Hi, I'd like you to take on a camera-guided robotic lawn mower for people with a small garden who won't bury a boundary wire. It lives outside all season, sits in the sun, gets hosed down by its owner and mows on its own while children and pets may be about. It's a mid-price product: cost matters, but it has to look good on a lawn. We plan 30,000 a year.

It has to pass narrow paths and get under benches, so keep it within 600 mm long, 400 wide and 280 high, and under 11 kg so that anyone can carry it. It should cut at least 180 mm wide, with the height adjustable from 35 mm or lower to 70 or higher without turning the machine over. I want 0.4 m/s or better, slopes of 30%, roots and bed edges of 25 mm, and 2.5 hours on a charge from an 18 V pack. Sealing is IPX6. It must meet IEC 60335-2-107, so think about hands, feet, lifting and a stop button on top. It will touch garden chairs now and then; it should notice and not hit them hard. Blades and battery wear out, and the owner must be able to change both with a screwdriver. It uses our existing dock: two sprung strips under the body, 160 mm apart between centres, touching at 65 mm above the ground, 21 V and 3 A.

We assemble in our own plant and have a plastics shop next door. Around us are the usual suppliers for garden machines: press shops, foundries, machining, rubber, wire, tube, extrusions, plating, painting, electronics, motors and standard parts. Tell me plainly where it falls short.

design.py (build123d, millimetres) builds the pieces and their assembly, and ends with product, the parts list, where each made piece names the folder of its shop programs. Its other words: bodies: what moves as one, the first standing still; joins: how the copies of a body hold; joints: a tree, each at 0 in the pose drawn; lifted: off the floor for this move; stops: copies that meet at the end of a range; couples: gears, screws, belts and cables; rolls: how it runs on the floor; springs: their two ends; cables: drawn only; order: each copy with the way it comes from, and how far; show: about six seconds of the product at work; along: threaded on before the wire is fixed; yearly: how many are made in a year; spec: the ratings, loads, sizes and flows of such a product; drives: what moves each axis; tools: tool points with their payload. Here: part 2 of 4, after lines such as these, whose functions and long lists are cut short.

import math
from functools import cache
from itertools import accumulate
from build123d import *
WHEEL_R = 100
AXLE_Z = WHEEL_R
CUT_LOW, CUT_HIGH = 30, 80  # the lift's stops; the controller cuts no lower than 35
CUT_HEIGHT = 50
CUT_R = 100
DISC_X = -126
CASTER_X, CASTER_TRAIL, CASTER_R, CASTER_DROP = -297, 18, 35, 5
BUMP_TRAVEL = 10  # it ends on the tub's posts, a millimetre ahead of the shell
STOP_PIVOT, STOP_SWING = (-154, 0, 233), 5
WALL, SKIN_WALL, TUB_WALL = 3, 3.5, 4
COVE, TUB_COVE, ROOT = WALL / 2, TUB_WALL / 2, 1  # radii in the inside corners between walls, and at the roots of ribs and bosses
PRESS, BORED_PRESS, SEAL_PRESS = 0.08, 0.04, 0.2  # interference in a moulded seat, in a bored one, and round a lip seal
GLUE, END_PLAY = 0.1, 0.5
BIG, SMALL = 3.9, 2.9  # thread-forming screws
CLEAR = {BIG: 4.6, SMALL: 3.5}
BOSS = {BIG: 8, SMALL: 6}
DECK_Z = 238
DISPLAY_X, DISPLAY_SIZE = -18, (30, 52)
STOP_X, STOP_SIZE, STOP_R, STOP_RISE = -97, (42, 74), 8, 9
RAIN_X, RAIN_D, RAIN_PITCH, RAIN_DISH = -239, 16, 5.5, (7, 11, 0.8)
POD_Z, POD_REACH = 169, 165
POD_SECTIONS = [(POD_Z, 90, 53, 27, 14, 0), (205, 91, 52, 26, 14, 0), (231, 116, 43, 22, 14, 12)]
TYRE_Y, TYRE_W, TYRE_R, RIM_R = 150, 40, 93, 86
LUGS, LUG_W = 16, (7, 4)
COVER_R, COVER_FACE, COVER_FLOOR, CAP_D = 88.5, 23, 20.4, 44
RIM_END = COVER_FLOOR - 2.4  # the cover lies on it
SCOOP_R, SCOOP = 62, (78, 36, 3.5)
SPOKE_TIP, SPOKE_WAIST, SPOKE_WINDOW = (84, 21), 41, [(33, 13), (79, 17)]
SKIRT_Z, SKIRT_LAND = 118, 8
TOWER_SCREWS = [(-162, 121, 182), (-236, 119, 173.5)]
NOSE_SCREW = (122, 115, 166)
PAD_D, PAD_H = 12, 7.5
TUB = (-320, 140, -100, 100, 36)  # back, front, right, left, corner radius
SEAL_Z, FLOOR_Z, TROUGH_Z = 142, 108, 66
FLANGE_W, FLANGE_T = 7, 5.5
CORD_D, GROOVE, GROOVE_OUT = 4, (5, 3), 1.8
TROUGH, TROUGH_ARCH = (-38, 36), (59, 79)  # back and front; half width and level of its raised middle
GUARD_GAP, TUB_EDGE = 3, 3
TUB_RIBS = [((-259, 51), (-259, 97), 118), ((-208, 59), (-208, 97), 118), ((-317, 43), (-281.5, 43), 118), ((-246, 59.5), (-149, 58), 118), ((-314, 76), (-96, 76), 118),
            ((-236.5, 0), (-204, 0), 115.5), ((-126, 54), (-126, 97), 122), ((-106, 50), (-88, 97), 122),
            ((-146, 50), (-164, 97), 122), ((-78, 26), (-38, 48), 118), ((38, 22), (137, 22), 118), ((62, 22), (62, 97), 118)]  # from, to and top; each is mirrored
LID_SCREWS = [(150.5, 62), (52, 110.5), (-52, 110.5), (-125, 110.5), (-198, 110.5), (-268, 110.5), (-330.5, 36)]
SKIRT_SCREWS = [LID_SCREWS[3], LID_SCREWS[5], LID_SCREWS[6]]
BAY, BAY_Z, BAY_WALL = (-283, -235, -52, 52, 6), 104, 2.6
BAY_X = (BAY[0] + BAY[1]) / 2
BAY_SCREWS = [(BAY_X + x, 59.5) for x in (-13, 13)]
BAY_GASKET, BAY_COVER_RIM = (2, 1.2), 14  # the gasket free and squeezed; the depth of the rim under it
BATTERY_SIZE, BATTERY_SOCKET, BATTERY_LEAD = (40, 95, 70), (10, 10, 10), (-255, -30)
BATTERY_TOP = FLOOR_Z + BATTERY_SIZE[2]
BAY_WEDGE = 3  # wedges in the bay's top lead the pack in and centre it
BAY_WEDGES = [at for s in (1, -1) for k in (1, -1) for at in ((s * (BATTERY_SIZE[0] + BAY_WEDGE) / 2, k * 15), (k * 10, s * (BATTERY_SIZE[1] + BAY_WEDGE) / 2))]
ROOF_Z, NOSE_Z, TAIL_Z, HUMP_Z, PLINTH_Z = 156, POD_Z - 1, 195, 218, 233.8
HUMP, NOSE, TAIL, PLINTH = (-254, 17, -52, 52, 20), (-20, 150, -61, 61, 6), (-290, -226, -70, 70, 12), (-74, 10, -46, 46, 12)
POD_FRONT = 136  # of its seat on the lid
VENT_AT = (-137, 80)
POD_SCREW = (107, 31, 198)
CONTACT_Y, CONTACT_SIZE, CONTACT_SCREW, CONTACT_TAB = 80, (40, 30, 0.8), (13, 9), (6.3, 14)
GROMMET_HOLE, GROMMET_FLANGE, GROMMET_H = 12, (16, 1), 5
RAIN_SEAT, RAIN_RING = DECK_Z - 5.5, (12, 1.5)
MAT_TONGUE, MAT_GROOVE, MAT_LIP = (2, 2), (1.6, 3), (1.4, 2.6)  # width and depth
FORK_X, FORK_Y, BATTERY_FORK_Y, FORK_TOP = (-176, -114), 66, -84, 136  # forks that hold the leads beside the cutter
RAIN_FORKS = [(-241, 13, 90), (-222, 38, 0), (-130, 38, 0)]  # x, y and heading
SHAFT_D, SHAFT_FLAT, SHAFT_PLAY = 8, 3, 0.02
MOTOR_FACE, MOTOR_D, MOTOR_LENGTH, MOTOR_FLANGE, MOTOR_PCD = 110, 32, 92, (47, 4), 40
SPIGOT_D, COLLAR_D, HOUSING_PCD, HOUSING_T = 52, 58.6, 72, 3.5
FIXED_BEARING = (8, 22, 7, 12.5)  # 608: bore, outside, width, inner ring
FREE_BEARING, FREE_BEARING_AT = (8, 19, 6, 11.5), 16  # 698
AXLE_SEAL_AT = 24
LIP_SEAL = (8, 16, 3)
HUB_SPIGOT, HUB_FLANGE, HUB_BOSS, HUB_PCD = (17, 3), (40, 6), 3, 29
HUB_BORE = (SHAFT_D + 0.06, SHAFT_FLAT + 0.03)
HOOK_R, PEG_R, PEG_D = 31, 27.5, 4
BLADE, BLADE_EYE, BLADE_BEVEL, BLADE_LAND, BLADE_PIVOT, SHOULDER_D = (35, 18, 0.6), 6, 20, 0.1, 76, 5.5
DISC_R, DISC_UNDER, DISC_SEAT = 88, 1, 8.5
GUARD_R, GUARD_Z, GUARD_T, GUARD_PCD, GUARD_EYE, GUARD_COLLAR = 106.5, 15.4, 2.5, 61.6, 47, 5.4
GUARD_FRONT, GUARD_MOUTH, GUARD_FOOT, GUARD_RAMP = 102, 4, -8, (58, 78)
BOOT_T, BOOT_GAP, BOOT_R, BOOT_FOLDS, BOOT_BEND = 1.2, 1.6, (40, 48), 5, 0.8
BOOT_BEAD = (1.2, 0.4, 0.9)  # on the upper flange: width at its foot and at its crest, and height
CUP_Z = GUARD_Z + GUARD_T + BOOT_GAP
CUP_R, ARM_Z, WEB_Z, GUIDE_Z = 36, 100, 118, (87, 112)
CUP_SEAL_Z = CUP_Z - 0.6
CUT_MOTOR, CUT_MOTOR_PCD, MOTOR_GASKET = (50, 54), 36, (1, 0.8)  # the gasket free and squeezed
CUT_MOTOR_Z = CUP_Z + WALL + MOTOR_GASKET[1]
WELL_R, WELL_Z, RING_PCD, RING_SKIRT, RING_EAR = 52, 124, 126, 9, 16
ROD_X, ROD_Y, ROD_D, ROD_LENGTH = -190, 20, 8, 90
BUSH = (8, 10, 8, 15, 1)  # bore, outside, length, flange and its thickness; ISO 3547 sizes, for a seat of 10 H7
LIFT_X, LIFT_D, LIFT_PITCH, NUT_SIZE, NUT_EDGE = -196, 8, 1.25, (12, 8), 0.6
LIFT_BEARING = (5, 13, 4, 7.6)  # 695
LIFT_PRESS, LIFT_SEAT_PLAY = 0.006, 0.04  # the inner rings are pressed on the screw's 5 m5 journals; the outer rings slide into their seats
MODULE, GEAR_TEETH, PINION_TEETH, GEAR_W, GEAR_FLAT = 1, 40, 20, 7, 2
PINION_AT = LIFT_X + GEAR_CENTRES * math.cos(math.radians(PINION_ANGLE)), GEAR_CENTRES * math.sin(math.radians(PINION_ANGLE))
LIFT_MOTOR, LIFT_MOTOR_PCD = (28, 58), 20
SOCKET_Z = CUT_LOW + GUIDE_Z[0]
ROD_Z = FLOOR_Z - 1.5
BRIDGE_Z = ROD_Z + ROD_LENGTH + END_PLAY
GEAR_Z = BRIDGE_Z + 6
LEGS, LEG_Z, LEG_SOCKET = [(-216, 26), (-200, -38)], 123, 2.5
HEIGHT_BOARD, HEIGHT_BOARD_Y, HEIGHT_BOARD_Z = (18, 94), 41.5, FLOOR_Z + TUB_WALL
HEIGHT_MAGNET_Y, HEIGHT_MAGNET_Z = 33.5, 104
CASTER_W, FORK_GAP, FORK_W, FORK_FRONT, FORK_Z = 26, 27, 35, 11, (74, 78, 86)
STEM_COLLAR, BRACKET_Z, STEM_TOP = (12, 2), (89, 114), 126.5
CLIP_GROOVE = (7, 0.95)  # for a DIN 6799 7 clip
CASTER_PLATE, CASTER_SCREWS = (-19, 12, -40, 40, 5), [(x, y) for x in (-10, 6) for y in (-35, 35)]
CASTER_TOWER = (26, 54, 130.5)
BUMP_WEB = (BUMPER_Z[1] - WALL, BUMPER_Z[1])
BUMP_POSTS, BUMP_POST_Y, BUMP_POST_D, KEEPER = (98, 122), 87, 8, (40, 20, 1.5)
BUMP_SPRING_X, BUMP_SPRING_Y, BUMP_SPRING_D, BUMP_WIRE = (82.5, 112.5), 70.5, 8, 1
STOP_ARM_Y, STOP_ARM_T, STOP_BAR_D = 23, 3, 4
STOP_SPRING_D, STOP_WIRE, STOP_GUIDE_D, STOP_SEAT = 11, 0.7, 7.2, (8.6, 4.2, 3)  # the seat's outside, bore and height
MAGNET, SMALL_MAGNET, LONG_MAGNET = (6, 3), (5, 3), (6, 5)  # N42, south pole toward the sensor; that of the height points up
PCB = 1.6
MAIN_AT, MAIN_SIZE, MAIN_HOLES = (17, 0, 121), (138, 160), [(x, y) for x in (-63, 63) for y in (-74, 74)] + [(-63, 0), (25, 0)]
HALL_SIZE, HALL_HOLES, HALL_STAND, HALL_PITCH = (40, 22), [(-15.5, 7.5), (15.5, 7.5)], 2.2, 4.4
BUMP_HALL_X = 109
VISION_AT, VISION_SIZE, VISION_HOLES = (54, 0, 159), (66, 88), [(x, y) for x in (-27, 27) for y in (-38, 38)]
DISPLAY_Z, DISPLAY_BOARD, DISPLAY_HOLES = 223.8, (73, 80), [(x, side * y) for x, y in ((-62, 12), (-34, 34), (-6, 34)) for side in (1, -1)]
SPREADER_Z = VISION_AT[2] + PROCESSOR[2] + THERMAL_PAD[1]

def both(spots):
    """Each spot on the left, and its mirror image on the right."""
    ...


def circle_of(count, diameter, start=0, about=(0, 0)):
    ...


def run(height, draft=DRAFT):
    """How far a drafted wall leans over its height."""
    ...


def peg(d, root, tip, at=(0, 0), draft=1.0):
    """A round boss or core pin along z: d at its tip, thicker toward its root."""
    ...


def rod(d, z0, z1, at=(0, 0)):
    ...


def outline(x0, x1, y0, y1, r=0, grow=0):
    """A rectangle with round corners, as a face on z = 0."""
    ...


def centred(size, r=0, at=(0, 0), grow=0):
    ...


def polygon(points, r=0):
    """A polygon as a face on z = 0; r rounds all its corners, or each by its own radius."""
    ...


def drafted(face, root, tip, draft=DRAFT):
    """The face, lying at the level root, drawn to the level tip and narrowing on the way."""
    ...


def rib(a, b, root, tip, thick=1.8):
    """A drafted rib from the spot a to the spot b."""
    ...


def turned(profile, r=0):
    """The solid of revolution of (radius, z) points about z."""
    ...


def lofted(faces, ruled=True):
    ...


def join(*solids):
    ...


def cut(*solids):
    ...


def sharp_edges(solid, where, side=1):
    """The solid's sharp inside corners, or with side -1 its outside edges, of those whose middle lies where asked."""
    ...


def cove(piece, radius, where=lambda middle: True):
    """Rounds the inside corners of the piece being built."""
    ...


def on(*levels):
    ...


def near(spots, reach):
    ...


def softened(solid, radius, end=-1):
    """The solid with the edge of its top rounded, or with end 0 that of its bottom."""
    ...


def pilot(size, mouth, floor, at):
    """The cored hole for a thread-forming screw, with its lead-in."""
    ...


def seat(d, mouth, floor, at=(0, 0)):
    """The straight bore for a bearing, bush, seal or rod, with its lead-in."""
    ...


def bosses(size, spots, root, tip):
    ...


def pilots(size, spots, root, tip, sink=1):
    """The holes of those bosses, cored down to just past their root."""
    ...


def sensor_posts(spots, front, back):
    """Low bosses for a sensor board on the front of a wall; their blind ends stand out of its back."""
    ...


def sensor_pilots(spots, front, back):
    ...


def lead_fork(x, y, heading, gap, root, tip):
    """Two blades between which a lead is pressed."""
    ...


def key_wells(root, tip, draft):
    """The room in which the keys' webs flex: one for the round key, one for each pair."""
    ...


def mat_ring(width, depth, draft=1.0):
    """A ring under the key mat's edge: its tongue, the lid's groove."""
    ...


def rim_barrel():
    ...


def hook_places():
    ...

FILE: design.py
def make_tyre():
    half = TYRE_W / 2
    lug = polygon([(TYRE_R - 3, -LUG_W[0] / 2 - 0.6), (WHEEL_R, -LUG_W[1] / 2), (WHEEL_R, LUG_W[1] / 2), (TYRE_R - 3, LUG_W[0] / 2 + 0.6)])
    with BuildPart() as tyre:
        join(turned([(0, -half), (TYRE_R - 1.5, -half), (TYRE_R - 0.5, 1.5 - half), (TYRE_R, 0), (TYRE_R - 0.5, half - 1.5), (TYRE_R - 1.5, half), (0, half)]))
        for row, way in enumerate((1, -1)):
            one = drafted(lug, 0, way * (half - 2), 1)
            join(*(Rot(0, 0, 360 * (k + row / 2) / LUGS) * one for k in range(LUGS)))
        cut(rim_barrel(), peg(2 * RIM_R - 0.6, half, RIM_END, draft=3))
    return tyre.part


def hook_windows():
    """The steel that reaches through the cover to form the catch of each hook."""
    depth, lean = COVER_FLOOR + WALL, run(COVER_FLOOR + WALL, 3.2)
    root, tip = Pos(0, 0, COVER_FLOOR) * outline(HOOK_R - run(depth, 1), HOOK_R + 2 + lean, -4.2 - lean, 4.2 + lean), Pos(0, 0, -WALL - 0.1) * outline(HOOK_R, HOOK_R + 2, -4.2, 4.2)
    return [place * lofted([root, tip]) for place in hook_places()]


def scoops(level):
    """The three shallow hollows between the spokes, sunk into the face at level."""
    length, width, depth = SCOOP
    radius = (width**2 / 4 + depth**2) / (2 * depth)
    axis = level - depth + radius
    arc = Edge.make_three_point_arc((0, -length / 2 - 6, level + 1.07), (0, 0, level - depth), (0, length / 2 + 6, level + 1.07))
    half = Face(Wire([arc, *Wire.make_polygon([arc @ 1, (0, length / 2 + 6, axis), (0, -length / 2 - 6, axis), arc @ 0], close=False).edges()]))
    spindle = Solid.revolve(half.rotate(Axis((0, 0, axis), (0, 1, 0)), -40), 80, Axis((0, 0, axis), (0, 1, 0))).split(Plane.XY.offset(level + 0.5), Keep.BOTTOM)
    return [place * Pos(SCOOP_R, 0) * spindle for place in hook_places()]


def make_wheel_cover():
    floor, seat, cap = COVER_FLOOR, TYRE_W / 2, CAP_D / 2
    front = [(0, COVER_FACE + 0.4), (cap - 0.8, COVER_FACE), (cap, COVER_FACE - 0.8), (cap + 0.2, floor), (COVER_R - 3.6, floor), (COVER_R - 2.6, COVER_FACE - 0.6),
             (COVER_R - 1, COVER_FACE - 0.6), (COVER_R, COVER_FACE - 2)]
    back = [(COVER_R + 0.1, seat), (COVER_R - 4, seat), (COVER_R - 4.6, floor - 2.4), (cap - 2, floor - 2.4), (cap - 2.4, COVER_FACE - 2.4), (0, COVER_FACE - 2)]
    hook = polygon([(HOOK_R - 2.4, floor - 2), (HOOK_R - 1.6, -7), (HOOK_R - 0.6, -7), (HOOK_R + 0.7, -WALL - 0.8), (HOOK_R + 0.7, floor - 2)])
    with BuildPart() as cover:
        join(turned(front + back), *scoops(floor - 2.4))
        join(*(place * (Solid.extrude(Plane.XZ.offset(-5) * hook, (0, -10, 0)) & drafted(centred((10, 9.8), 0, (HOOK_R, 0)), floor - 2, -7, 3.2)) for place in hook_places()))
        cut(*scoops(floor), *hook_windows(), *(rod(PEG_D, floor - 3, floor, at) for at in circle_of(3, 2 * PEG_R)))
    return cover.part


def make_spoke_trim():
    (tip, tip_half), ((near, near_half), (far, far_half)) = SPOKE_TIP, SPOKE_WINDOW
    turn = lambda x, y, degrees: Vector(x, y).rotate(Axis.Z, degrees)
    corner = math.sqrt(tip**2 - tip_half**2)
    star = [p for k in range(3) for p in (turn(corner, -tip_half, 120 * k), turn(tip + 0.8, 0, 120 * k), turn(corner, tip_half, 120 * k), turn(SPOKE_WAIST - 2, 0, 120 * k + 60))]
    window = polygon([(near, -near_half + 2), (far - 2, -far_half), (far + 0.6, 0), (far - 2, far_half), (near, near_half - 2)], [4, 3, 60, 3, 4])
    floor = COVER_FLOOR
    with BuildPart() as trim:
        join(drafted(polygon([(p.X, p.Y) for p in star], [4, 60, 4, 25] * 3), floor, COVER_FACE, 5))
        cut(*(Rot(0, 0, 120 * k) * drafted(window, COVER_FACE, floor, 10) for k in range(3)), peg(CAP_D + 0.8, COVER_FACE, floor, draft=5))
        join(*(peg(PEG_D - 0.3, floor, floor - 3, at) for at in circle_of(3, 2 * PEG_R)))
    return trim.part


# ================================================================ chassis
def on_wall(at):
    """The spot in the middle of the tub's wall that is nearest to at."""
    x0, x1, y0, y1, r = TUB
    centre = Vector(min(max(at[0], x0 + r), x1 - r), min(max(at[1], y0 + r), y1 - r))
    spot = centre + (Vector(*at[:2]) - centre).normalized() * (r - TUB_WALL / 2)
    return spot.X, spot.Y


def tub_form(inset):
    """The tub's outer form, or the room that lies inset within it: a shallow pan with a trough for the wheel motors, raised ahead of the cut."""
    floor, bottom, (arch_y, arch_z) = FLOOR_Z + inset, TROUGH_Z + inset, TROUGH_ARCH
    guard_room = peg(2 * (GUARD_R + GUARD_GAP + inset), bottom, floor, (DISC_X, 0)) & drafted(outline(-400, DISC_X + GUARD_FRONT + GUARD_GAP + inset, -150, 150), bottom, floor, 1)
    with BuildPart() as form:
        join(drafted(outline(*TUB, -inset), SEAL_Z, bottom))
        cut(drafted(outline(TROUGH[1] - inset - 1, 200, -120, 120), bottom, floor), drafted(outline(-400, TROUGH[0] + inset + 1, -120, 120), bottom, floor),
            guard_room, drafted(outline(-60, 60, -arch_y - inset, arch_y + inset), bottom, arch_z + inset))
        upright = form.edges().filter_by(lambda edge: abs((edge % 0.5).Z) > 0.9 and (edge @ 0.5).Z > arch_z + inset)
        fillet(upright.filter_by_position(Axis.X, TROUGH[0], 0).filter_by_position(Axis.Y, -80, 80), TUB_WALL)
        cove(form, TUB_EDGE if inset else TUB_COVE)
        fillet(sharp_edges(form.part, lambda p: p.Z < SEAL_Z - 1, -1), TUB_COVE if inset else TUB_EDGE)
    return form.part


def towers():
    """Where the shell stands on the tub, and the level of each seat."""
    return both([NOSE_SCREW] + [(x, y, z - PAD_H) for x, y, z in TOWER_SCREWS])


def contact_places():
    return [Rot(0, 0, turn) * Pos(0, CONTACT_Y, TROUGH_Z - CONTACT_SIZE[2]) for turn in (0, 180)]


def hall_places():
    """The sensor boards: bumper left and right, caster, stop cap."""
    return [*(Pos(BUMP_HALL_X, side * BUMP_SPRING_Y, FLOOR_Z + TUB_WALL + HALL_STAND) * Rot(0, 0, 90 - 90 * side) for side in (1, -1)),
            Pos(CASTER_X, 0, CASTER_TOWER[2] + HALL_STAND) * Rot(0, 0, -90), Pos(STOP_X, 0, HUMP_Z - TUB_WALL - HALL_STAND) * Rot(180, 0, 90)]


def spots(place, points):
    return [tuple((place * Pos(*p)).position)[:2] for p in points]


def rod_seats(d, mouth, floor):
    """The left rod stands in a round seat; the right one floats toward it in an oblong one."""
    oblong = centred((ROD_D + 0.1, ROD_D + 0.8), ROD_D / 2, (ROD_X, -ROD_Y))
    return seat(d, mouth, floor, (ROD_X, ROD_Y)), drafted(oblong, mouth, floor, 0), seat(ROD_D, mouth, floor, (ROD_X, -ROD_Y))


def card_outline(play):
    """The height board seen from its end, with play all round."""
    return centred((HEIGHT_BOARD[0], PCB), 0, (ROD_X, HEIGHT_BOARD_Y + PCB / 2), play)


@cache
def tub_between_slides():
    """All of the tub that the two mould halves form."""
    floor = FLOOR_Z + TUB_WALL
    long_bosses = both(SKIRT_SCREWS)
    lid_bosses = [(at, SKIRT_Z if at in long_bosses else SEAL_Z - 16) for at in both(LID_SCREWS)]
    contact_screws = [at for place in contact_places() for at in spots(place, [(s * CONTACT_SCREW[0], CONTACT_SCREW[1]) for s in (1, -1)])]
    bumper_sensors = [at for place in hall_places()[:2] for at in spots(place, HALL_HOLES)]
    grommets = [at for place in contact_places() for at in spots(place, [contact_tab_at()])]
    caster_screws = [(CASTER_X + x, y) for x, y in CASTER_SCREWS]
    ring_screws, board_screws, posts = circle_of(4, RING_PCD, 45, (DISC_X, 0)), spots(Pos(MAIN_AT), MAIN_HOLES), both([(x, BUMP_POST_Y) for x in BUMP_POSTS])
    screwed = (BIG, LEGS, floor, LEG_Z), (BIG, ring_screws, floor, WELL_Z + BOOT_GAP), (SMALL, board_screws, floor, MAIN_AT[2]), (BIG, posts, FLOOR_Z, BUMP_WEB[0])
    sensed = (bumper_sensors, floor, FLOOR_Z), (spots(hall_places()[2], HALL_HOLES), CASTER_TOWER[2], CASTER_TOWER[2] - WALL)
    with BuildPart() as tub:
        join(tub_form(0), drafted(outline(*TUB, FLANGE_W), SEAL_Z, SEAL_Z - FLANGE_T, 3))
        cove(tub, TUB_COVE, on(SEAL_Z - FLANGE_T))
        cut(tub_form(TUB_WALL))
        chamfer(tub.faces().sort_by(Axis.Z)[-1].inner_wires()[0].edges(), 0.7)
        # Cutter well, battery bay, and the caster's tower against its back
        back, half = CASTER_X - CASTER_TOWER[0] / 2, CASTER_TOWER[1] / 2
        tower = drafted(outline(back, BAY[0] + 12, -half, half, 8), floor, CASTER_TOWER[2])
        join(peg(2 * (WELL_R + WALL), floor, WELL_Z, (DISC_X, 0)), softened(tower, TUB_EDGE), softened(drafted(outline(*BAY), FLOOR_Z, BATTERY_TOP + WALL, 0.6), TUB_EDGE))
        cove(tub, TUB_COVE, lambda p: p.Z > FLOOR_Z + 1 and (p.X < -50 or p.Z > floor + 1))
        # Ribs stiffen the floor; they dip under the boot ring's skirt
        dip = peg(2 * WELL_R + 13, WELL_Z, WELL_Z + BOOT_GAP - RING_SKIRT - 0.6, (DISC_X, 0), 45)
        join(*(rib((a[0], s * a[1]), (b[0], s * b[1]), floor, top, 2.4) - dip for a, b, top in TUB_RIBS for s in (1, -1)))
        # Seats of the lift's rods, bearing and height board; bosses; forks for the leads. Blind bosses for screws from below keep the tub sealed
        join(*(peg(13.6, root, tip, at) for at in both([(ROD_X, ROD_Y)]) for root, tip in ((floor, SOCKET_Z), (FLOOR_Z, ROD_Z - WALL))),
             peg(18.6, floor, SOCKET_Z, (LIFT_X, 0)), drafted(card_outline(2.8), floor, SOCKET_Z, 1), *(boss for row in screwed for boss in bosses(*row)),
             *(blade for x in FORK_X for y, gap in ((FORK_Y, 2.2), (-FORK_Y, 2.5), (BATTERY_FORK_Y, 3.5)) for blade in lead_fork(x, y, 0, gap, floor, FORK_TOP)),
             drafted(outline(*BAY), FLOOR_Z, BAY_Z, 0.6), *(peg(8, root, tip, at) for at in both(BAY_SCREWS) for root, tip in ((FLOOR_Z, BAY_Z), (floor, BAY_Z + 16))),
             *(peg(BOSS[BIG], floor, FLOOR_Z + 13, at) for at in caster_screws))
        cove(tub, ROOT, lambda p: p.Z > FLOOR_Z + 1)
        # Spring channels of the bumper, and a web between its posts
        (rear, front), low = BUMP_SPRING_X, BUMP_WEB[1] + END_PLAY
        for side in (1, -1):
            strip = lambda x0, x1, inner, outer: outline(x0, x1, *sorted((side * (BUMP_SPRING_Y - inner), side * (BUMP_SPRING_Y + outer))))
            join(drafted(strip(rear - 2.4, front + 15, 8.8, 7.2), FLOOR_Z, low, 0.6), rib(*((x, side * BUMP_POST_Y) for x in BUMP_POSTS), FLOOR_Z, low, 2.4))
            cut(*(drafted(room, low, FLOOR_Z, 0.6) for room in (strip(rear - 0.1, front, 4.7, 4.7), strip(front - BUMP_TRAVEL - 2, front + 16, 6.8, 5.2))))
        cove(tub, 0.8, on(FLOOR_Z))
        # Bosses of the lid and the skirt, and ears with towers for the shell
        join(*(peg(9, SEAL_Z, tip, at) for at, tip in lid_bosses), *(rib(at, on_wall(at), SEAL_Z - 3, tip + 2) for at, tip in lid_bosses))
        for x, y, z in towers():
            wall = on_wall((x, y))
            place = Pos(x, y) * Rot(0, 0, math.degrees(math.atan2(wall[1] - y, wall[0] - x)))
            reach = math.dist((x, y), wall)
            join(place * drafted(polygon([(-9, -9), (reach - 2, -11), (reach - 2, 11), (-9, 9)], [8, 0, 0, 8]), SEAL_Z, SEAL_Z - WALL, 3), peg(13, SEAL_Z, z, (x, y), 1.5),
                 *(place * rib((1, s * 7.6), (reach + 0.4, s * 7.6), SEAL_Z - 2, SEAL_Z - 11, 1.6) for s in (1, -1)))
        cove(tub, ROOT, on(SEAL_Z))
        cove(tub, 0.8, lambda p: SEAL_Z - 12 < p.Z < SEAL_Z - WALL + 0.1 and near(towers(), 26)(p))
        cove(tub, 0.8, lambda p: p.Z < SEAL_Z - FLANGE_T + 0.1 and near(both(LID_SCREWS[1:]), 13)(p))
        cut(softened(drafted(outline(*TUB, GROOVE_OUT + GROOVE[0] / 2) - outline(*TUB, GROOVE_OUT - GROOVE[0] / 2), SEAL_Z, SEAL_Z - GROOVE[1], 0), 0.5, 0))
        cut(*(pilot(BIG, SEAL_Z, SEAL_Z - 13, at) for at, tip in lid_bosses), *(peg(8.4, SEAL_Z - WALL, z - WALL, (x, y), 1.5) for x, y, z in towers()))
        cut(*(pilot(BIG, SKIRT_Z, SEAL_Z - 13, at) for at in long_bosses), *(rod(CLEAR[BIG], z - WALL, z, (x, y)) for x, y, z in towers()))
        # The rooms of well, tower and bay
        cut(peg(2 * WELL_R, FLOOR_Z, WELL_Z, (DISC_X, 0)), softened(drafted(outline(back + WALL, BAY[0] - 1, WALL - half, half - WALL, 5), FLOOR_Z, CASTER_TOWER[2] - WALL), COVE),
            softened(drafted(outline(*BAY, -BAY_WALL), BAY_Z, BATTERY_TOP, 0.6), BAY_WALL / 2), rod(20, BATTERY_TOP, BATTERY_TOP + WALL, BATTERY_LEAD))
        # Wedges of the bay, bosses of the sensor boards and the contacts, seats of the grommets round the contacts' tabs
        step = TROUGH_Z + GROMMET_FLANGE[1]
        join(*(drafted(centred((BAY_WEDGE, BAY_WEDGE), 0, (BAY_X + x, y), -0.1), BATTERY_TOP, BATTERY_TOP - 20, 3) for x, y in BAY_WEDGES),
             *(post for row in sensed for post in sensor_posts(*row)), *(peg(BOSS[SMALL], TROUGH_Z + TUB_WALL, TROUGH_Z + 12, at) for at in contact_screws),
             *(peg(GROMMET_HOLE + 5, step, TROUGH_Z + GROMMET_H, at) for at in grommets))
        cove(tub, 0.8, lambda p: on(TROUGH_Z + TUB_WALL, floor, CASTER_TOWER[2], CASTER_TOWER[2] - WALL)(p) and not near(grommets, GROMMET_HOLE)(p))
        cut(*rod_seats(ROD_D - PRESS, SOCKET_Z, ROD_Z), drafted(card_outline(0.2), SOCKET_Z, HEIGHT_BOARD_Z, 0.6), drafted(card_outline(1.4), SOCKET_Z, SOCKET_Z - 2.4, 30),
            seat(LIFT_BEARING[1] + LIFT_SEAT_PLAY, SOCKET_Z, SOCKET_Z - LIFT_BEARING[2], (LIFT_X, 0)), peg(10, SOCKET_Z, floor, (LIFT_X, 0)),
            *(hole for at in grommets for hole in (peg(GROMMET_FLANGE[0] + 0.3, TROUGH_Z, step, at, 3), seat(GROMMET_HOLE, step, TROUGH_Z + GROMMET_H, at))))
        cut(*(hole for row in screwed for hole in pilots(*row)), *(hole for row in sensed for hole in sensor_pilots(*row)), *(pilot(BIG, BAY_Z, BAY_Z + 12, at) for at in both(BAY_SCREWS)),
            *(pilot(BIG, FLOOR_Z, FLOOR_Z + 10.5, at) for at in caster_screws), *(pilot(SMALL, TROUGH_Z, TROUGH_Z + 10, at) for at in contact_screws))
    return tub.part


def axle_places():
    """The motors' faces, left and right, with z pointing outward."""
    return [Pos(0, side * MOTOR_FACE, AXLE_Z) * Rot(-90 * side, 0, 0) for side in (1, -1)]


def make_tub():
    root = TUB[3] - TUB_WALL - MOTOR_FACE
    with BuildPart() as tub:
        join(tub_between_slides())
        # The slides form a collar and four blind bosses for each axle housing
        screws = circle_of(4, HOUSING_PCD, 45)
        join(*(place * solid for place in axle_places() for solid in (peg(COLLAR_D, root + 0.4, 0), *(peg(BOSS[BIG], root + 0.4, 0, at) for at in screws))))
        cove(tub, ROOT, lambda p: abs(p.Y) > TUB[3] - TUB_WALL / 2 and math.hypot(p.X, p.Z - AXLE_Z) < (HOUSING_PCD + BOSS[BIG]) / 2 + 1)
        cut(*(place * solid for place in axle_places() for solid in (peg(SPIGOT_D + 0.2, 0, root - 3, draft=0.6), *(pilot(BIG, 0, -11, at) for at in screws))))
    return tub.part


def make_lid_seal():
    with BuildPart() as seal:
        path = (Pos(0, 0, CORD_D / 2) * outline(*TUB, GROOVE_OUT)).outer_wire()
        with BuildSketch(Plane(path @ 0, x_dir=(0, 0, 1), z_dir=path % 0)):
            Circle(CORD_D / 2)
        sweep(path=path)
    return seal.part


def lid_form(hollow):
    """The lid's outer form above its flange, or the room within it: a low riser that carries four steps, of which the nose runs out in the riser's front."""
    steps = [(NOSE, ROOF_Z, NOSE_Z, WALL, 2.4), (TAIL, ROOF_Z, TAIL_Z, TUB_WALL, TUB_COVE), (HUMP, ROOF_Z, HUMP_Z, TUB_WALL, TUB_COVE), (PLINTH, HUMP_Z, PLINTH_Z, WALL, ROOT)]
    grow, foot, roof = (-2.2 - TUB_WALL, SEAL_Z - 3, ROOF_Z - TUB_WALL) if hollow else (-2.4, SEAL_Z + WALL, ROOF_Z)
    with BuildPart() as form:
        join(drafted(outline(*TUB, grow), foot, roof, 2))
        for box, low, high, wall, radius in steps:
            step = drafted(outline(*box, 0.1 - wall * hollow), low - TUB_WALL - 2 * hollow, high - wall * hollow)
            join(softened(step, radius if hollow else radius + wall))
        add(drafted(outline(*TUB, grow), foot, DECK_Z, 2), mode=Mode.INTERSECT)
        cove(form, TUB_WALL if hollow else TUB_COVE)
        fillet(form.edges().filter_by(lambda edge: on(roof)(edge @ 0.5)).sort_by(Axis.X)[0], TUB_COVE if hollow else TUB_WALL)
    return form.part


def make_lid():
    top, ceiling, crown_inside = SEAL_Z + WALL, ROOF_Z - TUB_WALL, HUMP_Z - TUB_WALL
    stop_seats, (pivot, _, level), r = both([(STOP_X, STOP_ARM_Y)]), STOP_PIVOT, STOP_BAR_D / 2
    vision = spots(Pos(VISION_AT), VISION_HOLES)
    with BuildPart() as lid:
        join(drafted(outline(*TUB, FLANGE_W), SEAL_Z, top, 3), *(peg(10, SEAL_Z, top, at, 3) for at in both(LID_SCREWS)),
             drafted(outline(*TUB, -TUB_WALL - 0.3), SEAL_Z, SEAL_Z - 3, 5), lid_form(False))
        cut(lid_form(True))
        cove(lid, COVE, on(top))
        # Ribs across the roof
        join(*(rib((x, s * (HUMP[3] + 2)), (x, s * (TUB[3] - 4)), ceiling, ceiling - 4, 2.4) for x in range(-220, NOSE[0], 55) for s in (1, -1)))
        join(*(rib((x, s * (HUMP[3] - 1)), (x, s * (HUMP[3] + 16)), ROOF_Z, ROOF_Z + 16, 2.4) for x in range(-220, NOSE[0], 55) for s in (1, -1)))
        # Towers of the pod and the rain sensor, pads of the heat spreader, forks for the stop cap's bar
        join(*(peg(12.6, NOSE_Z, z, (x, y)) for x, y, z in both([POD_SCREW])), peg(RAIN_D + 3, HUMP_Z - 1.5, RAIN_SEAT, (RAIN_X, 0)),
             *(peg(9, NOSE_Z - WALL, SPREADER_Z + FLATS["heat spreader"][2], at) for at in vision),
             *(rib((x - 5.5, y), (x + 5.5, y), HUMP_Z, level + r, 3) for x, y in both([(pivot, STOP_ARM_Y + STOP_ARM_T + 0.4)])))
        # Ribs keep both gears on their shafts and the height board in its slots; spigots steady the bridge's legs; forks hold the rain sensor's leads clear of the gears
        gears = [(LIFT_X + (PINION_AT[0] - LIFT_X) * k, PINION_AT[1] * k) for k in (-0.2, 1.15)]
        join(rib(*gears, crown_inside, GEAR_Z + GEAR_W + 1, 2.4),
             rib((ROD_X, HEIGHT_BOARD_Y - 1.2), (ROD_X, HUMP[3] - 4), crown_inside, HEIGHT_BOARD_Z + HEIGHT_BOARD[1] + END_PLAY, 2.4),
             *(Pos(*at) * turned([(2.6, crown_inside), (4.9, crown_inside), (4.6, BRIDGE_Z), (3.9, BRIDGE_Z - 2), (2.9, BRIDGE_Z - 2)]) for at in LEGS),
             *(blade for fork in RAIN_FORKS for blade in lead_fork(*fork, 2.2, crown_inside, crown_inside - 6)))
        join(*sensor_posts(spots(hall_places()[3], HALL_HOLES), crown_inside, HUMP_Z))
        cove(lid, ROOT, lambda p: p.Z > top or on(SEAL_Z)(p))
        # A lip inside the pod's gasket locates it
        window = pod_gasket_lines()[1]
        lip = polygon([p[:2] for p in window], [p[2] for p in window])
        join(drafted(offset(lip, -0.2, mode=Mode.PRIVATE).face() - offset(lip, -1.8, mode=Mode.PRIVATE).face(), NOSE_Z, NOSE_Z + 2, 0))
        # Seats of the stop cap's springs, collars of the keypad, groove of the key mat
        join(*(peg(STOP_SEAT[0], HUMP_Z, HUMP_Z + STOP_SEAT[2], at) for at in stop_seats), *(peg(8.6, PLINTH_Z - WALL, DISPLAY_Z + PCB, at) for at in DISPLAY_HOLES),
             mat_ring(MAT_GROOVE[0] + 3.4, MAT_GROOVE[1] + 2), *bosses(SMALL, vision, NOSE_Z - WALL, VISION_AT[2]))
        cut(mat_ring(*MAT_GROOVE), drafted(outline(pivot - r - 0.2, pivot + r + 0.2, -HUMP[3], HUMP[3]), level + r, level - r, 1),
            *pilots(SMALL, vision, NOSE_Z - WALL, VISION_AT[2]), *sensor_pilots(spots(hall_places()[3], HALL_HOLES), crown_inside, HUMP_Z))
        cut(*(peg(8.4, NOSE_Z - WALL, z - WALL, (x, y)) for x, y, z in both([POD_SCREW])), peg(RAIN_RING[0], RAIN_SEAT, crown_inside, (RAIN_X, 0), 0.6),
            seat(RAIN_RING[0] + 2.5, RAIN_SEAT, RAIN_SEAT - 2.4, (RAIN_X, 0)),
            *(peg(STOP_SEAT[1], HUMP_Z + STOP_SEAT[2], HUMP_Z, at) for at in stop_seats), *(peg(5.9, PLINTH_Z, DISPLAY_Z + PCB, at) for at in DISPLAY_HOLES))
        cut(*(rod(CLEAR[BIG] + 0.4, SEAL_Z, top, at) for at in both(LID_SCREWS)), *(rod(CLEAR[BIG], z - WALL, z, (x, y)) for x, y, z in both([POD_SCREW])),
            drafted(centred((10, 28), 3, (POD_SCREW[0] + 6, 0)), NOSE_Z - WALL, NOSE_Z, 0), rod(8, ceiling, ROOF_Z, VENT_AT),
            drafted(centred(DISPLAY_SIZE, 1.5, (DISPLAY_X, 0), MAT_LIP[0]), PLINTH_Z, PLINTH_Z - WALL, 1), *key_wells(PLINTH_Z, PLINTH_Z - WALL, 1))
    return lid.part


def pod_gasket_lines():
    """Corners and radii of the gasket's outside and of its window."""
    _, back, wide, narrow, r, _ = POD_SECTIONS[0]
    front = POD_FRONT - 1
    half = wide + (narrow - wide) * (front - back) / (POD_REACH - back)
    return [[(back + g, g - wide, r - g), (front - g, g - half, 3), (front - g, half - g, 3), (back + g, wide - g, r - g)] for g in (-1, 5)]


def flat_piece(lines, holes, thickness):
    """Cut from sheet: the first outline less the others, less round holes (d, x, y)."""
    faces = [polygon([p[:2] for p in points], [p[2] for p in points]) for points in lines]
    with BuildPart() as piece:
        join(drafted(faces[0], 0, thickness, 0))
        if len(faces) > 1 or holes:
            cut(*(drafted(f, 0, thickness, 0) for f in faces[1:]), *(rod(d, 0, thickness, (x, y)) for d, x, y in holes))
    return piece.part


def corners(size, r, at=(0, 0), grow=0):
    return [(at[0] + sx * (size[0] / 2 + grow), at[1] + sy * (size[1] / 2 + grow), r + grow) for sx, sy in ((-1, -1), (1, -1), (1, 1), (-1, 1))]


BAY_SIZE = BAY[1] - BAY[0], BAY[3] - BAY[2]
CONTACT_HOLES = [(CLEAR[SMALL], s * CONTACT_SCREW[0], CONTACT_SCREW[1]) for s in (1, -1)]
# Die-cut and stamped flats: outlines, holes, thickness
FLATS = {
    "pod gasket": (pod_gasket_lines(), [], 1.5),
    "bay gasket": ([corners(BAY_SIZE, BAY[4], grow=1), corners(BAY_SIZE, BAY[4], grow=-4)], [], BAY_GASKET[0]),
    "battery pad": ([corners(BAY_SIZE, BAY[4] + 2, grow=-6.4), corners(BAY_SIZE, 18, grow=-15)], [], 7),
    "motor gasket": ([corners((38, 38), 6)], [(LIP_SEAL[1] + 4, 0, 0), *((7.4, x, y) for x, y in circle_of(4, CUT_MOTOR_PCD, 45))], MOTOR_GASKET[0]),
    "blade": ([corners(BLADE[:2], 1, (CUT_R - BLADE_PIVOT - BLADE[0] / 2, 0))], [(BLADE_EYE, 0, 0)], BLADE[2]),
    "bumper keeper": ([corners(KEEPER[:2], 4)], [(CLEAR[BIG], x - sum(BUMP_POSTS) / 2, 0) for x in BUMP_POSTS], KEEPER[2]),
    "heat spreader": ([corners((VISION_SIZE[0], VISION_SIZE[1]), 5)], [(6.6, x, y) for x, y in VISION_HOLES], 1.5),
}


def make_pod_gasket():
    return flat_piece(*FLATS["pod gasket"])


def make_bay_gasket():
    return flat_piece(*FLATS["bay gasket"])


def make_battery_pad():
    return flat_piece(*FLATS["battery pad"])


def make_motor_gasket():
    return flat_piece(*FLATS["motor gasket"])


def make_bumper_keeper():
    return flat_piece(*FLATS["bumper keeper"])


def make_heat_spreader():
    return flat_piece(*FLATS["heat spreader"])


def make_battery_cover():
    """z = 0 is the face on which the gasket lies."""
    screws, foot = [(x - BAY_X, y) for x, y in both(BAY_SCREWS)], -WALL - BAY_COVER_RIM
    ear = lambda x, y: centred((12, 22), 5.5, (x, y - math.copysign(5, y)))
    with BuildPart() as cover:
        join(drafted(centred(BAY_SIZE, BAY[4], grow=1), 0, -WALL, 3), *(drafted(ear(*at), 0, -WALL, 3) for at in screws))
        # A rim stiffens the edge under the gasket; a lip inside the gasket locates it; collars limit the squeeze
        join(drafted(centred(BAY_SIZE, BAY[4]), -WALL, foot, 1) - drafted(centred(BAY_SIZE, BAY[4], grow=-2), foot, -WALL, 1))
        join(drafted(centred(BAY_SIZE, BAY[4] + 2, grow=-4.2), 0, 3, 3), *(peg(8, 0, BAY_GASKET[1], at, 3) for at in screws))
        cut(drafted(centred(BAY_SIZE, BAY[4] + 2, grow=-6.2), 3, 0, 3), *(peg(CLEAR[BIG], BAY_GASKET[1], -WALL, at) for at in screws))
    return cover.part


def contact_tab_at():
    return -CONTACT_SIZE[0] / 2 - 2, -6

def make_contact_grommet():
    """It is a millimetre larger than its hole, and its slit is smaller than the tab."""
    (flange, thick), r = GROMMET_FLANGE, GROMMET_HOLE / 2 + 0.5
    with BuildPart() as grommet:
        join(turned([(0, 0), (flange / 2, 0), (flange / 2 - 0.1, thick), (r, thick), (r - 0.05, GROMMET_H - 0.8), (r - 0.8, GROMMET_H), (0, GROMMET_H)]))
        cut(drafted(centred((CONTACT_SIZE[2] - 0.2, CONTACT_TAB[0] - 0.4)), 0, GROMMET_H, 0))
    return grommet.part


def make_charge_contact():
    """A plate for the dock's strip, with a 6.3 x 0.8 tab to DIN 46244."""
    (length, width, t), (x, y) = CONTACT_SIZE, contact_tab_at()
    with BuildPart() as contact:
        join(flat_piece([corners((length, width), 3)], CONTACT_HOLES, t))
        section = polygon([(1 - length / 2, 0), (1 - length / 2, t), (x + t / 2, t), (x + t / 2, CONTACT_TAB[1]), (x - t / 2, CONTACT_TAB[1]), (x - t / 2, 0)], [0, 0, t, 0, 0, 2 * t])
        join(Solid.extrude(Plane.XZ.offset(-y - CONTACT_TAB[0] / 2) * section, (0, -CONTACT_TAB[0], 0)))
    return contact.part


# ================================================================ wheel drive
def flatted(d, flat, z0, z1):
    """A shaft or bore with a flat on its +x side."""
    return rod(d, z0, z1).split(Plane.YZ.offset(flat), Keep.BOTTOM)


def double_flatted(d, flat, z0, z1):
    return flatted(d, flat, z0, z1).split(Plane.YZ.offset(-flat), Keep.TOP)


def axle_seats():
    """Diameter, mouth and floor of the bored seats of the 608 and the 698 bearing."""
    return (FIXED_BEARING[1] - BORED_PRESS, 0, FIXED_BEARING[2]), (FREE_BEARING[1] - BORED_PRESS, FREE_BEARING_AT - 0.5, FREE_BEARING_AT + FREE_BEARING[2])


def make_axle_housing():
    """z = 0 lies on the motor's flange, z points to the wheel."""
    (wide, _, first), (bore, second, stack) = axle_seats()
    nose, r = AXLE_SEAL_AT + LIP_SEAL[2], SPIGOT_D / 2
    tube = [(0, 0), (wide / 2 + 3, 0), (wide / 2 + 2.7, first + 2), (bore / 2 + 3.3, first + 5), (bore / 2 + 2.9, stack + 1), (11, stack + 2.5), (10.8, nose), (0, nose)]
    with BuildPart() as housing:
        join(drafted(centred((64, 64), 7), 0, HOUSING_T, 3), turned(tube, [0, 0, 4, 4, 0, COVE, 0, 0]),
             turned([(r, 0), (r - 0.12, -9.2), (r - 0.7, -10), (MOTOR_FLANGE[0] / 2 + 0.4, -10), (MOTOR_FLANGE[0] / 2 + 0.1, 0)]))
        join(*(peg(BOSS[SMALL], HOUSING_T, 12, at) for at in circle_of(4, MOTOR_PCD)), *(rib(a, b, HOUSING_T, 15, 2.2) for a, b in zip(circle_of(4, 24, 45), circle_of(4, 58, 45))))
        cove(housing, 1.2, lambda p: p.Z > 0.1)
        cove(housing, ROOT, lambda p: p.length < r - 1)
        # Seats of both bearings and of an 8 x 16 x 3 lip seal; groove of the 53 x 2 O-ring
        cut(*(seat(*bored) for bored in axle_seats()), peg(bore + 0.8, 0, second), rod(14, stack, nose), seat(LIP_SEAL[1] - SEAL_PRESS, nose, AXLE_SEAL_AT),
            turned([(r, 0), (r, 1.5), (r + 2.9, 1.5), (r + 2.9, 0)], [0, 0.4, 0.4, 0]))
        cut(*(pilot(SMALL, 0, 10, at) for at in circle_of(4, MOTOR_PCD)), *(peg(CLEAR[BIG], HOUSING_T, 0, at) for at in circle_of(4, HOUSING_PCD, 45)))
    return housing.part


def hub_form():
    (spigot, high), (flange, thick) = HUB_SPIGOT, HUB_FLANGE
    back = -thick - HUB_BOSS
    with BuildPart() as hub:
        join(turned([(0, high), (spigot / 2 - 0.6, high), (spigot / 2 - 0.1, high - 0.5), (spigot / 2, 0), (flange / 2, 0), (flange / 2 - 0.15, -thick), (8.5, -thick),
                     (8.2, back), (0, back)], [0] * 6 + [1, 0, 0]))
        cut(turned([(0, back), (SHAFT_D / 2 + 0.6, back), (SHAFT_D / 2 - 0.3, back + 0.9), (0, back + 0.9)]) & double_flatted(spigot, HUB_BORE[1] - 0.3, back, 0))
    return hub.part


def make_hub():
    """For both wheels and the cutting disc; z = 0 is the face that they lie on."""
    with BuildPart() as hub:
        join(hub_form())
        cut(double_flatted(*HUB_BORE, -HUB_FLANGE[1] - HUB_BOSS, HUB_SPIGOT[1]), *(rod(4, -HUB_FLANGE[1], 0, at) for at in circle_of(3, HUB_PCD)))
    return hub.part


# ================================================================ cutter; z = 0 is the plane of the blades
def make_blade():
    """Built about its eye; both long edges cut."""
    length, width, t = BLADE
    tip = CUT_R - BLADE_PIVOT
    with BuildPart() as blade:
        join(flat_piece(*FLATS["blade"]))
        for side in (1, -1):
            bevel = polygon([(side * (width / 2 + 0.5), BLADE_LAND - run(0.5, BLADE_BEVEL)), (side * (width / 2 + 0.5), t + 1),
                             (side * (width / 2 - (t + 1 - BLADE_LAND) / run(1, BLADE_BEVEL)), t + 1)])
            cut(Solid.extrude(Plane.YZ.offset(tip - length) * bevel, (length, 0, 0)))
    return blade.part


def make_cutting_disc():
    low, pivots = DISC_SEAT - WALL, circle_of(3, 2 * BLADE_PIVOT)
    with BuildPart() as disc:
        join(turned([(0, low), (38, low), (60, DISC_UNDER), (DISC_R, DISC_UNDER), (DISC_R - 0.2, DISC_UNDER + 6), (DISC_R - 2.4, DISC_UNDER + 6),
                     (DISC_R - 2.8, DISC_UNDER + WALL), (60.3, DISC_UNDER + WALL), (38.3, DISC_SEAT), (0, DISC_SEAT)]))
        join(*(peg(10.5, DISC_UNDER + 1, DISC_UNDER + 9, at) for at in pivots))
        join(*(rib(a, b, DISC_UNDER + 2.5, DISC_UNDER + 6, 2) for a, b in zip(circle_of(6, 104), circle_of(6, 2 * DISC_R - 3))))
        cut(rod(HUB_SPIGOT[0] + 0.15, low, DISC_SEAT), *(rod(4.5, low, DISC_SEAT, at) for at in circle_of(3, HUB_PCD)), *(rod(5, DISC_UNDER, DISC_UNDER + 7, at) for at in pivots))
    return disc.part


def make_disc_guard():
    """Its wall reaches below the blades at the sides and the back, at every height of cut; it is open only ahead, between the wheels."""
    top, r, wall = GUARD_Z + GUARD_T, GUARD_R, 2.4
    outside = turned([(0, GUARD_FOOT), (r, GUARD_FOOT), (r - 0.6, 13.4), (60.2, top), (0, top)], [0, 0, 3.5, 0, 0])
    inside = turned([(0, GUARD_FOOT), (r - wall, GUARD_FOOT), (r - wall - 0.6, 11.1), (60, GUARD_Z), (0, GUARD_Z)], [0, 0, 1.5, 0, 0])
    behind = lambda solid, x: solid.split(Plane((x, 0, GUARD_MOUTH), z_dir=(1, 0, run(1))), Keep.BOTTOM)
    mouth = polygon([(GUARD_RAMP[0], GUARD_FOOT), (GUARD_RAMP[1], GUARD_MOUTH), (r + 1, GUARD_MOUTH), (r + 1, GUARD_FOOT)])
    with BuildPart() as guard:
        join(behind(outside, GUARD_FRONT))
        cut(behind(inside, GUARD_FRONT - wall), Solid.extrude(Plane.XZ.offset(-r) * mouth, (0, -2 * r, 0)))
        cut(rod(GUARD_EYE, GUARD_Z, top), *(rod(CLEAR[SMALL], GUARD_Z, top, at) for at in circle_of(4, GUARD_PCD)))
    return guard.part


def boot_lines():
    """The boot's inner and outer profile from the bottom up, as drawn at the cutting height."""
    low, high = CUP_Z, WELL_Z - CUT_HEIGHT
    pitch = (high - low - 2) / (2 * BOOT_FOLDS)
    folds = [(BOOT_R[k % 2], low + 1 + k * pitch) for k in range(2 * BOOT_FOLDS + 1)]
    thick = BOOT_T * math.hypot(pitch, BOOT_R[1] - BOOT_R[0]) / pitch
    # The ring presses only on a bead, which stands over the middle of the well's rim
    (foot, crest, rise), middle, top = BOOT_BEAD, WELL_R + WALL / 2, high + BOOT_T
    bead = [(middle - foot / 2, top), (middle - crest / 2, top + rise), (middle + crest / 2, top + rise), (middle + foot / 2, top)]
    inner = [(GUARD_EYE / 2, low), (BOOT_R[0] - thick / 2 - 0.4, low), *((r - thick / 2, z) for r, z in folds), (BOOT_R[0] - thick / 2 + 0.4, top), *bead]
    outer = [(GUARD_EYE / 2, low - BOOT_GAP), (BOOT_R[0] + thick / 2 - 0.4, low - BOOT_GAP), *((r + thick / 2, z) for r, z in folds), (BOOT_R[0] + thick / 2, high),
             (WELL_R + WALL, high), (WELL_R + WALL, top)]
    return inner, outer


def fold_radii(profile):
    """The radius at each corner of a profile of the boot: small in the valley of a fold, a wall more over its crest."""
    thick = boot_lines()[1][3][0] - boot_lines()[0][3][0]
    crests, valleys = (BOOT_R[0] - thick / 2, BOOT_R[1] + thick / 2), (BOOT_R[0] + thick / 2, BOOT_R[1] - thick / 2)
    folded = lambda z: CUP_Z + 2 < z < WELL_Z - CUT_HEIGHT - 2
    return [folded(z) * (BOOT_BEND + BOOT_T * (min(abs(r - c) for c in crests) < min(abs(r - v) for v in valleys))) for r, z in profile]


def make_boot():
    inner, outer = boot_lines()
    with BuildPart() as boot:
        join(turned(profile := outer + inner[::-1], fold_radii(profile)))
        cut(*(rod(GUARD_COLLAR + 0.4, CUP_Z - BOOT_GAP, CUP_Z, at) for at in circle_of(4, GUARD_PCD)))
    return boot.part


def make_boot_ring():
    ear = drafted(outline(50, RING_PCD / 2 + 5, -RING_EAR / 2, RING_EAR / 2, 4.5), 0, WALL, 3)
    with BuildPart() as clamp:
        join(peg(2 * WELL_R + 11.6, 0, WALL, draft=3), *(Rot(0, 0, 45 + 90 * k) * ear for k in range(4)))
        # A skirt round the well keeps it flat between its screws
        join(peg(2 * WELL_R + 11.2, 0, -RING_SKIRT) - peg(2 * (WELL_R + WALL) + 1, -RING_SKIRT, 0))
        cut(peg(2 * BOOT_R[0] + 2, WALL, 0, draft=3), *(rod(CLEAR[BIG], 0, WALL, at) for at in circle_of(4, RING_PCD, 45)))
    return clamp.part


def bush_seats(low, high, at=(0, 0)):
    """A bore reamed H7 for two flanged bushes, with a lead-in at each end."""
    return seat(BUSH[1], low, high, at), seat(BUSH[1], high, low, at)


def make_motor_cup():
    floor, top = CUP_Z + WALL, ARM_Z + WALL
    rods, nut, magnet = both([(ROD_X - DISC_X, ROD_Y)]), (LIFT_X - DISC_X, 0), (ROD_X - DISC_X, HEIGHT_MAGNET_Y)
    x, edge = rods[0][0], HEIGHT_MAGNET_Y + 5
    arm = [(0, edge), (x - 6, edge), (nut[0] - 4, ROD_Y), (nut[0] - 11, 4), (nut[0] - 11, -4), (nut[0] - 3.5, -ROD_Y - 4), (x - 4, -ROD_Y - 10), (0, -edge)]
    low, high, magnet_top = GUIDE_Z[0] + BUSH[4], GUIDE_Z[1] - BUSH[4], HEIGHT_MAGNET_Z + LONG_MAGNET[1]
    webs = [((x + 4, side * (ROD_Y + a)), (end, side * b)) for side in (1, -1) for a, end, b in ((3.5, -16, 31), (-3.5, -32, 11))]
    above = polygon([(x - 10, high), (x + 10, high), (-CUP_R - 4, WEB_Z), (-10, WEB_Z), (22, top + 2), (CUP_R + 4, top + 2), (CUP_R + 4, WEB_Z + 2), (x - 10, WEB_Z + 2)])
    guard_screws, motor_screws = circle_of(4, GUARD_PCD), circle_of(4, CUT_MOTOR_PCD, 45)
    with BuildPart() as cup:
        join(peg(2 * CUP_R, ARM_Z, CUP_Z), peg(2 * CUP_R + 8, ARM_Z, top, draft=3), drafted(polygon(arm), ARM_Z, top, 3))
        join(*(peg(15, ARM_Z, low, at) for at in rods), *(peg(17.6, ARM_Z, tip, nut) for tip in (top - NUT_SIZE[1], top + WALL)))
        # Four webs carry a blow on the guard from the cup's wall, which rises to meet them, into the bosses of the bushes
        join(peg(2 * CUP_R + 3.4, top, WEB_Z + 1), *(peg(14.8, top, WEB_Z + 1, at) for at in rods), *(rib(a, b, top, WEB_Z + 1, 3) for a, b in webs))
        cove(cup, COVE, lambda p: on(ARM_Z)(p) and math.hypot(p.X, p.Y) < CUP_R + 2)
        cove(cup, 1.2, lambda p: p.Z > top - 0.01 or on(ARM_Z)(p))
        cut(Solid.extrude(Plane.XZ.offset(-2 * CUP_R) * above, (0, -4 * CUP_R, 0)), peg(2 * (CUP_R - 2.7), WEB_Z + 1, floor))
        # Lugs take the guard's screws, and their ribs centre the motor
        lug = drafted(outline(GUARD_PCD / 2 - 3.3, CUP_R + 4, -3.3, 3.3, 3.2), floor, floor + 10, 1) & rod(2 * CUP_R - 2, floor, floor + 10)
        join(*(Rot(0, 0, 90 * k) * lug for k in range(4)), *(rib(a, b, floor, floor + 8, 2.2) for a, b in zip(circle_of(4, CUT_MOTOR[0] + 0.2), guard_screws)))
        cove(cup, ROOT, lambda p: p.Z < floor + 11)
        join(peg(9, top, magnet_top, magnet))
        cut(*(hole for at in rods for hole in bush_seats(low, high, at)),
            seat(NUT_SIZE[0] - PRESS, top - NUT_SIZE[1], top, nut), rod(LIFT_D + 1.2, top, top + WALL, nut), rod(LONG_MAGNET[0] + GLUE, HEIGHT_MAGNET_Z, magnet_top, magnet))
        # A bead bites a quarter of the way into the boot's flange, which the guard clamps
        join(turned([(CUP_R - 2, CUP_Z), (CUP_R - 1.6, CUP_Z - BOOT_GAP / 4), (CUP_R - 0.8, CUP_Z - BOOT_GAP / 4), (CUP_R - 0.4, CUP_Z)]))
        # Collars limit the squeeze of the motor's gasket and of the boot's flange
        join(*(peg(GUARD_COLLAR, CUP_Z, CUP_Z - BOOT_GAP, at) for at in guard_screws), *(peg(7, floor, CUT_MOTOR_Z, at) for at in motor_screws))
        # The lip seal is pressed in from below, against a shoulder
        join(peg(LIP_SEAL[1] + 5, CUP_Z, CUP_SEAL_Z, draft=10), peg(LIP_SEAL[1] + 3, floor, CUT_MOTOR_Z, draft=10))
        cut(seat(LIP_SEAL[1] - SEAL_PRESS, CUP_SEAL_Z, CUP_SEAL_Z + LIP_SEAL[2]), rod(LIP_SEAL[1] - 3, CUP_SEAL_Z, CUT_MOTOR_Z),
            *(rod(4.5, CUP_Z, CUT_MOTOR_Z, at) for at in motor_screws), *(pilot(SMALL, CUP_Z - BOOT_GAP, floor + 8, at) for at in guard_screws))
    return cup.part


# ================================================================ lift
def make_lift_bridge():
    """Its feet fit over the tub's bosses; the height board is slid down through its slot once it is screwed on."""
    top, hang, rods, foot = BRIDGE_Z + WALL, CUT_HIGH + GUIDE_Z[1], both([(ROD_X, ROD_Y)]), LEG_Z - LEG_SOCKET
    (left_x, left_y), (right_x, _), (motor_x, motor_y), edge = *LEGS, PINION_AT, HEIGHT_BOARD_Y + 4.3
    plate = [(ROD_X + 13, -30), (ROD_X + 13, edge), (ROD_X - 13, edge), (left_x - 9, left_y + 6), (motor_x - 17, motor_y + 7), (motor_x - 17, motor_y - 12), (right_x - 10, -edge), (right_x + 7, -edge)]
    with BuildPart() as bridge:
        join(drafted(polygon(plate, [6, 2, 2, 8, 8, 8, 8, 8]), BRIDGE_Z, top, 3), *(peg(12.8, BRIDGE_Z, foot, at, 0.6) for at in LEGS),
             *(peg(13.6, BRIDGE_Z, hang, at) for at in rods), peg(18.6, BRIDGE_Z, hang + 0.5, (LIFT_X, 0)))
        join(*(rib(leg, at, BRIDGE_Z, hang + 0.5, 2.2) for leg, at in zip(LEGS, rods)), *(rib((LIFT_X, 0), at, BRIDGE_Z, hang + 1, 2.2) for at in rods))
        cut(*(hole for at in LEGS for hole in (peg(8.4, top, LEG_Z + WALL, at, 0.6), peg(BOSS[BIG] + 0.2, foot, LEG_Z, at, 10))),
            *rod_seats(ROD_D + 0.1, hang, BRIDGE_Z), seat(LIFT_BEARING[1] + LIFT_SEAT_PLAY, hang + 0.5, BRIDGE_Z, (LIFT_X, 0)))
        # The slot holds the board by its edges, and is open between them for its switches and its socket
        cut(drafted(card_outline(0.7), top, BRIDGE_Z, 10), drafted(centred((HEIGHT_BOARD[0] - 4.4, 12), 0, (ROD_X, HEIGHT_BOARD_Y + 3.6)), top, BRIDGE_Z, 1))
        cut(*(rod(CLEAR[BIG], LEG_Z, LEG_Z + WALL, at) for at in LEGS), rod(10, BRIDGE_Z, top, (LIFT_X, 0)), rod(8.1, BRIDGE_Z, top, PINION_AT),
            *(rod(3.4, BRIDGE_Z, top, at) for at in circle_of(4, LIFT_MOTOR_PCD, 45, PINION_AT)))
    return bridge.part


def lift_screw_profile():
    """Radius and height, from the lower bearing's underside: journal, relief, M8 thread, relief, journal."""
    journal, relief, r = (LIFT_BEARING[0] + LIFT_PRESS) / 2, 3.2, LIFT_D / 2
    low, high, end = LIFT_BEARING[2], BRIDGE_Z - SOCKET_Z - END_PLAY, GEAR_Z + GEAR_W - SOCKET_Z + LIFT_BEARING[2]
    return [(journal - 0.4, 0), (journal, 0.4), (journal, low), (relief, low), (relief, low + 2.5), (r, low + 3.3), (r, high - 3.3), (relief, high - 2.5), (relief, high),
            (journal, high), (journal, end - 0.4), (journal - 0.4, end)]


def make_lift_screw():
    profile = lift_screw_profile()
    end = profile[-1][1]
    with BuildPart() as screw:
        join(turned([(0, 0), *profile, (0, end)]))
        cut(drafted(outline(GEAR_FLAT, 4, -4, 4), end - GEAR_W, end, 0))
    return screw.part


def make_lift_nut():
    """Its knurled outside is pressed hot into the cup."""
    r, length = NUT_SIZE[0] / 2, NUT_SIZE[1]
    with BuildPart() as nut:
        join(turned([(LIFT_D / 2, 0), (r, 0), (r, length - NUT_EDGE), (r - NUT_EDGE, length), (LIFT_D / 2, length)]))
    return nut.part


def gear_face(teeth):
    """Involute teeth of 20 degrees, thinned for backlash, the first on +x."""
    pitch = MODULE * teeth / 2
    base, root, tip = pitch * math.cos(math.radians(20)), pitch - 1.25 * MODULE, pitch + MODULE
    involute = lambda r: math.tan(a := math.acos(min(base / r, 1))) - a
    half = lambda r: (math.pi / 2 - 0.09) / teeth + involute(pitch) - involute(r)
    point = lambda r, k, side: (r * math.cos(a := 2 * math.pi * k / teeth + side * half(r)), r * math.sin(a))
    start = max(base, root)
    edges = []
    for k in range(teeth):
        edges += [Edge.make_three_point_arc(*(point(r, k, side) for r in (start, pitch, tip))) for side in (-1, 1)]
        edges += [Edge.make_line(point(tip, k, -1), point(tip, k, 1)), Edge.make_line(point(root, k, 1), point(root, k + 1, -1))]
        edges += [Edge.make_line(point(root, k, side), point(start, k, side)) for side in (-1, 1) if start > root]
    return Face(Wire(edges))


def spur_gear(teeth, bore, flat):
    rim, hub, web = MODULE * (teeth / 2 - 2.9), bore / 2 + 2.4, (GEAR_W - 2.4) / 2
    with BuildPart() as gear:
        join(drafted(gear_face(teeth), 0, GEAR_W, 0))
        cut(flatted(bore, flat, 0, GEAR_W), *(turned([(hub, face), (hub + 0.15, floor), (rim - 0.15, floor), (rim, face)]) for face, floor in ((0, web), (GEAR_W, GEAR_W - web))))
    return gear.part


def make_lift_gear():
    return spur_gear(GEAR_TEETH, LIFT_BEARING[0] - 0.06, GEAR_FLAT)


def make_lift_pinion():
    return spur_gear(PINION_TEETH, 3.94, 1.5)


# ================================================================ caster; built about the swivel axis, on the floor
def make_caster_bracket():
    low, (bottom, top) = FLOOR_Z - 4, BRACKET_Z
    with BuildPart() as bracket:
        join(drafted(outline(*CASTER_PLATE), FLOOR_Z, low, 3),
             peg(15.6, low, bottom), peg(15.6, FLOOR_Z, top), rib((0, 3.2 - CASTER_TOWER[1] / 2), (0, CASTER_TOWER[1] / 2 - 3.2), FLOOR_Z, FLOOR_Z + 4, 2.2))
        join(rib((0, -25), (0, 25), low, low - 7, 2.4), rib((CASTER_PLATE[0] + 2, 0), (CASTER_PLATE[1] - 1, 0), low, low - 7, 2.4))
        cut(*bush_seats(*BRACKET_Z), *(peg(CLEAR[BIG], FLOOR_Z, low, at) for at in CASTER_SCREWS))
    return bracket.part


def fork_form():
    """The fork's outer form with the axle's hole, drafted to both sides from its middle."""
    _, top, boss = FORK_Z
    side = polygon([(FORK_FRONT, top), (-15, top), (-CASTER_TRAIL - 12, CASTER_R - 2), (-CASTER_TRAIL + 1, CASTER_R - 13), (FORK_FRONT, top - 14)], [1.2, 4, 8, 8, 8])
    with BuildPart() as form:
        join(*(Rot(90, 0, 0) * drafted(side, 0, way * FORK_W / 2) for way in (1, -1)), rod(15, top - 1, boss))
        cut(Pos(-CASTER_TRAIL, 0, CASTER_R) * Rot(90, 0, 0) * rod(SHAFT_D, -FORK_W, FORK_W))
    return form.part


def fork_slides(bottom):
    """The room between the legs, from the level bottom up, and the stem's bore."""
    lean = run(FORK_Z[0] - bottom, 0.6)
    return drafted(outline(-40, FORK_FRONT + 1.2, -FORK_GAP / 2 - lean, FORK_GAP / 2 + lean), bottom, FORK_Z[0], 0.6), seat(SHAFT_D - PRESS, FORK_Z[2], FORK_Z[0])


def make_caster_fork():
    with BuildPart() as fork:
        join(fork_form())
        cut(*fork_slides(10))
    return fork.part


def clip_groove(r, z):
    root, width = CLIP_GROOVE
    return [(r, z), (root / 2, z), (root / 2, z + width), (r, z + width)]


def stem_profile():
    """Radius and height from its lower end: knurl, collar, journal, groove for a DIN 6799 7 clip."""
    r, (collar, thick), at = SHAFT_D / 2, STEM_COLLAR, FORK_Z[2] - FORK_Z[0]
    groove, end, j = BRACKET_Z[1] + BUSH[4] + CASTER_DROP - FORK_Z[0], STEM_TOP - FORK_Z[0], SHAFT_D / 2 - 0.04
    return [(r - 0.6, 0), (r, 0.6), (r, at), (collar / 2, at), (collar / 2, at + thick), (j, at + thick), *clip_groove(j, groove), (j, end - 0.3), (j - 0.3, end)]


def make_caster_stem():
    profile = stem_profile()
    end = profile[-1][1]
    with BuildPart() as stem:
        join(turned([(0, 0), *profile, (0, end)]))
        cut(rod(SMALL_MAGNET[0] + GLUE, end - SMALL_MAGNET[1], end))
    return stem.part


def pin_profile():
    """Radius and height from under the head: shank and groove for a DIN 6799 7 clip."""
    r, groove = SHAFT_D / 2 - 0.03, FORK_W + 0.3
    return [(5.1, -2.5), (5.5, -2.1), (5.5, 0), (r, 0), *clip_groove(r, groove), (r, groove + 2.5), (r - 0.5, groove + 3)]


def make_caster_pin():
    profile = pin_profile()
    with BuildPart() as pin:
        join(turned([(0, profile[0][1]), *profile, (0, profile[-1][1])]))
    return pin.part
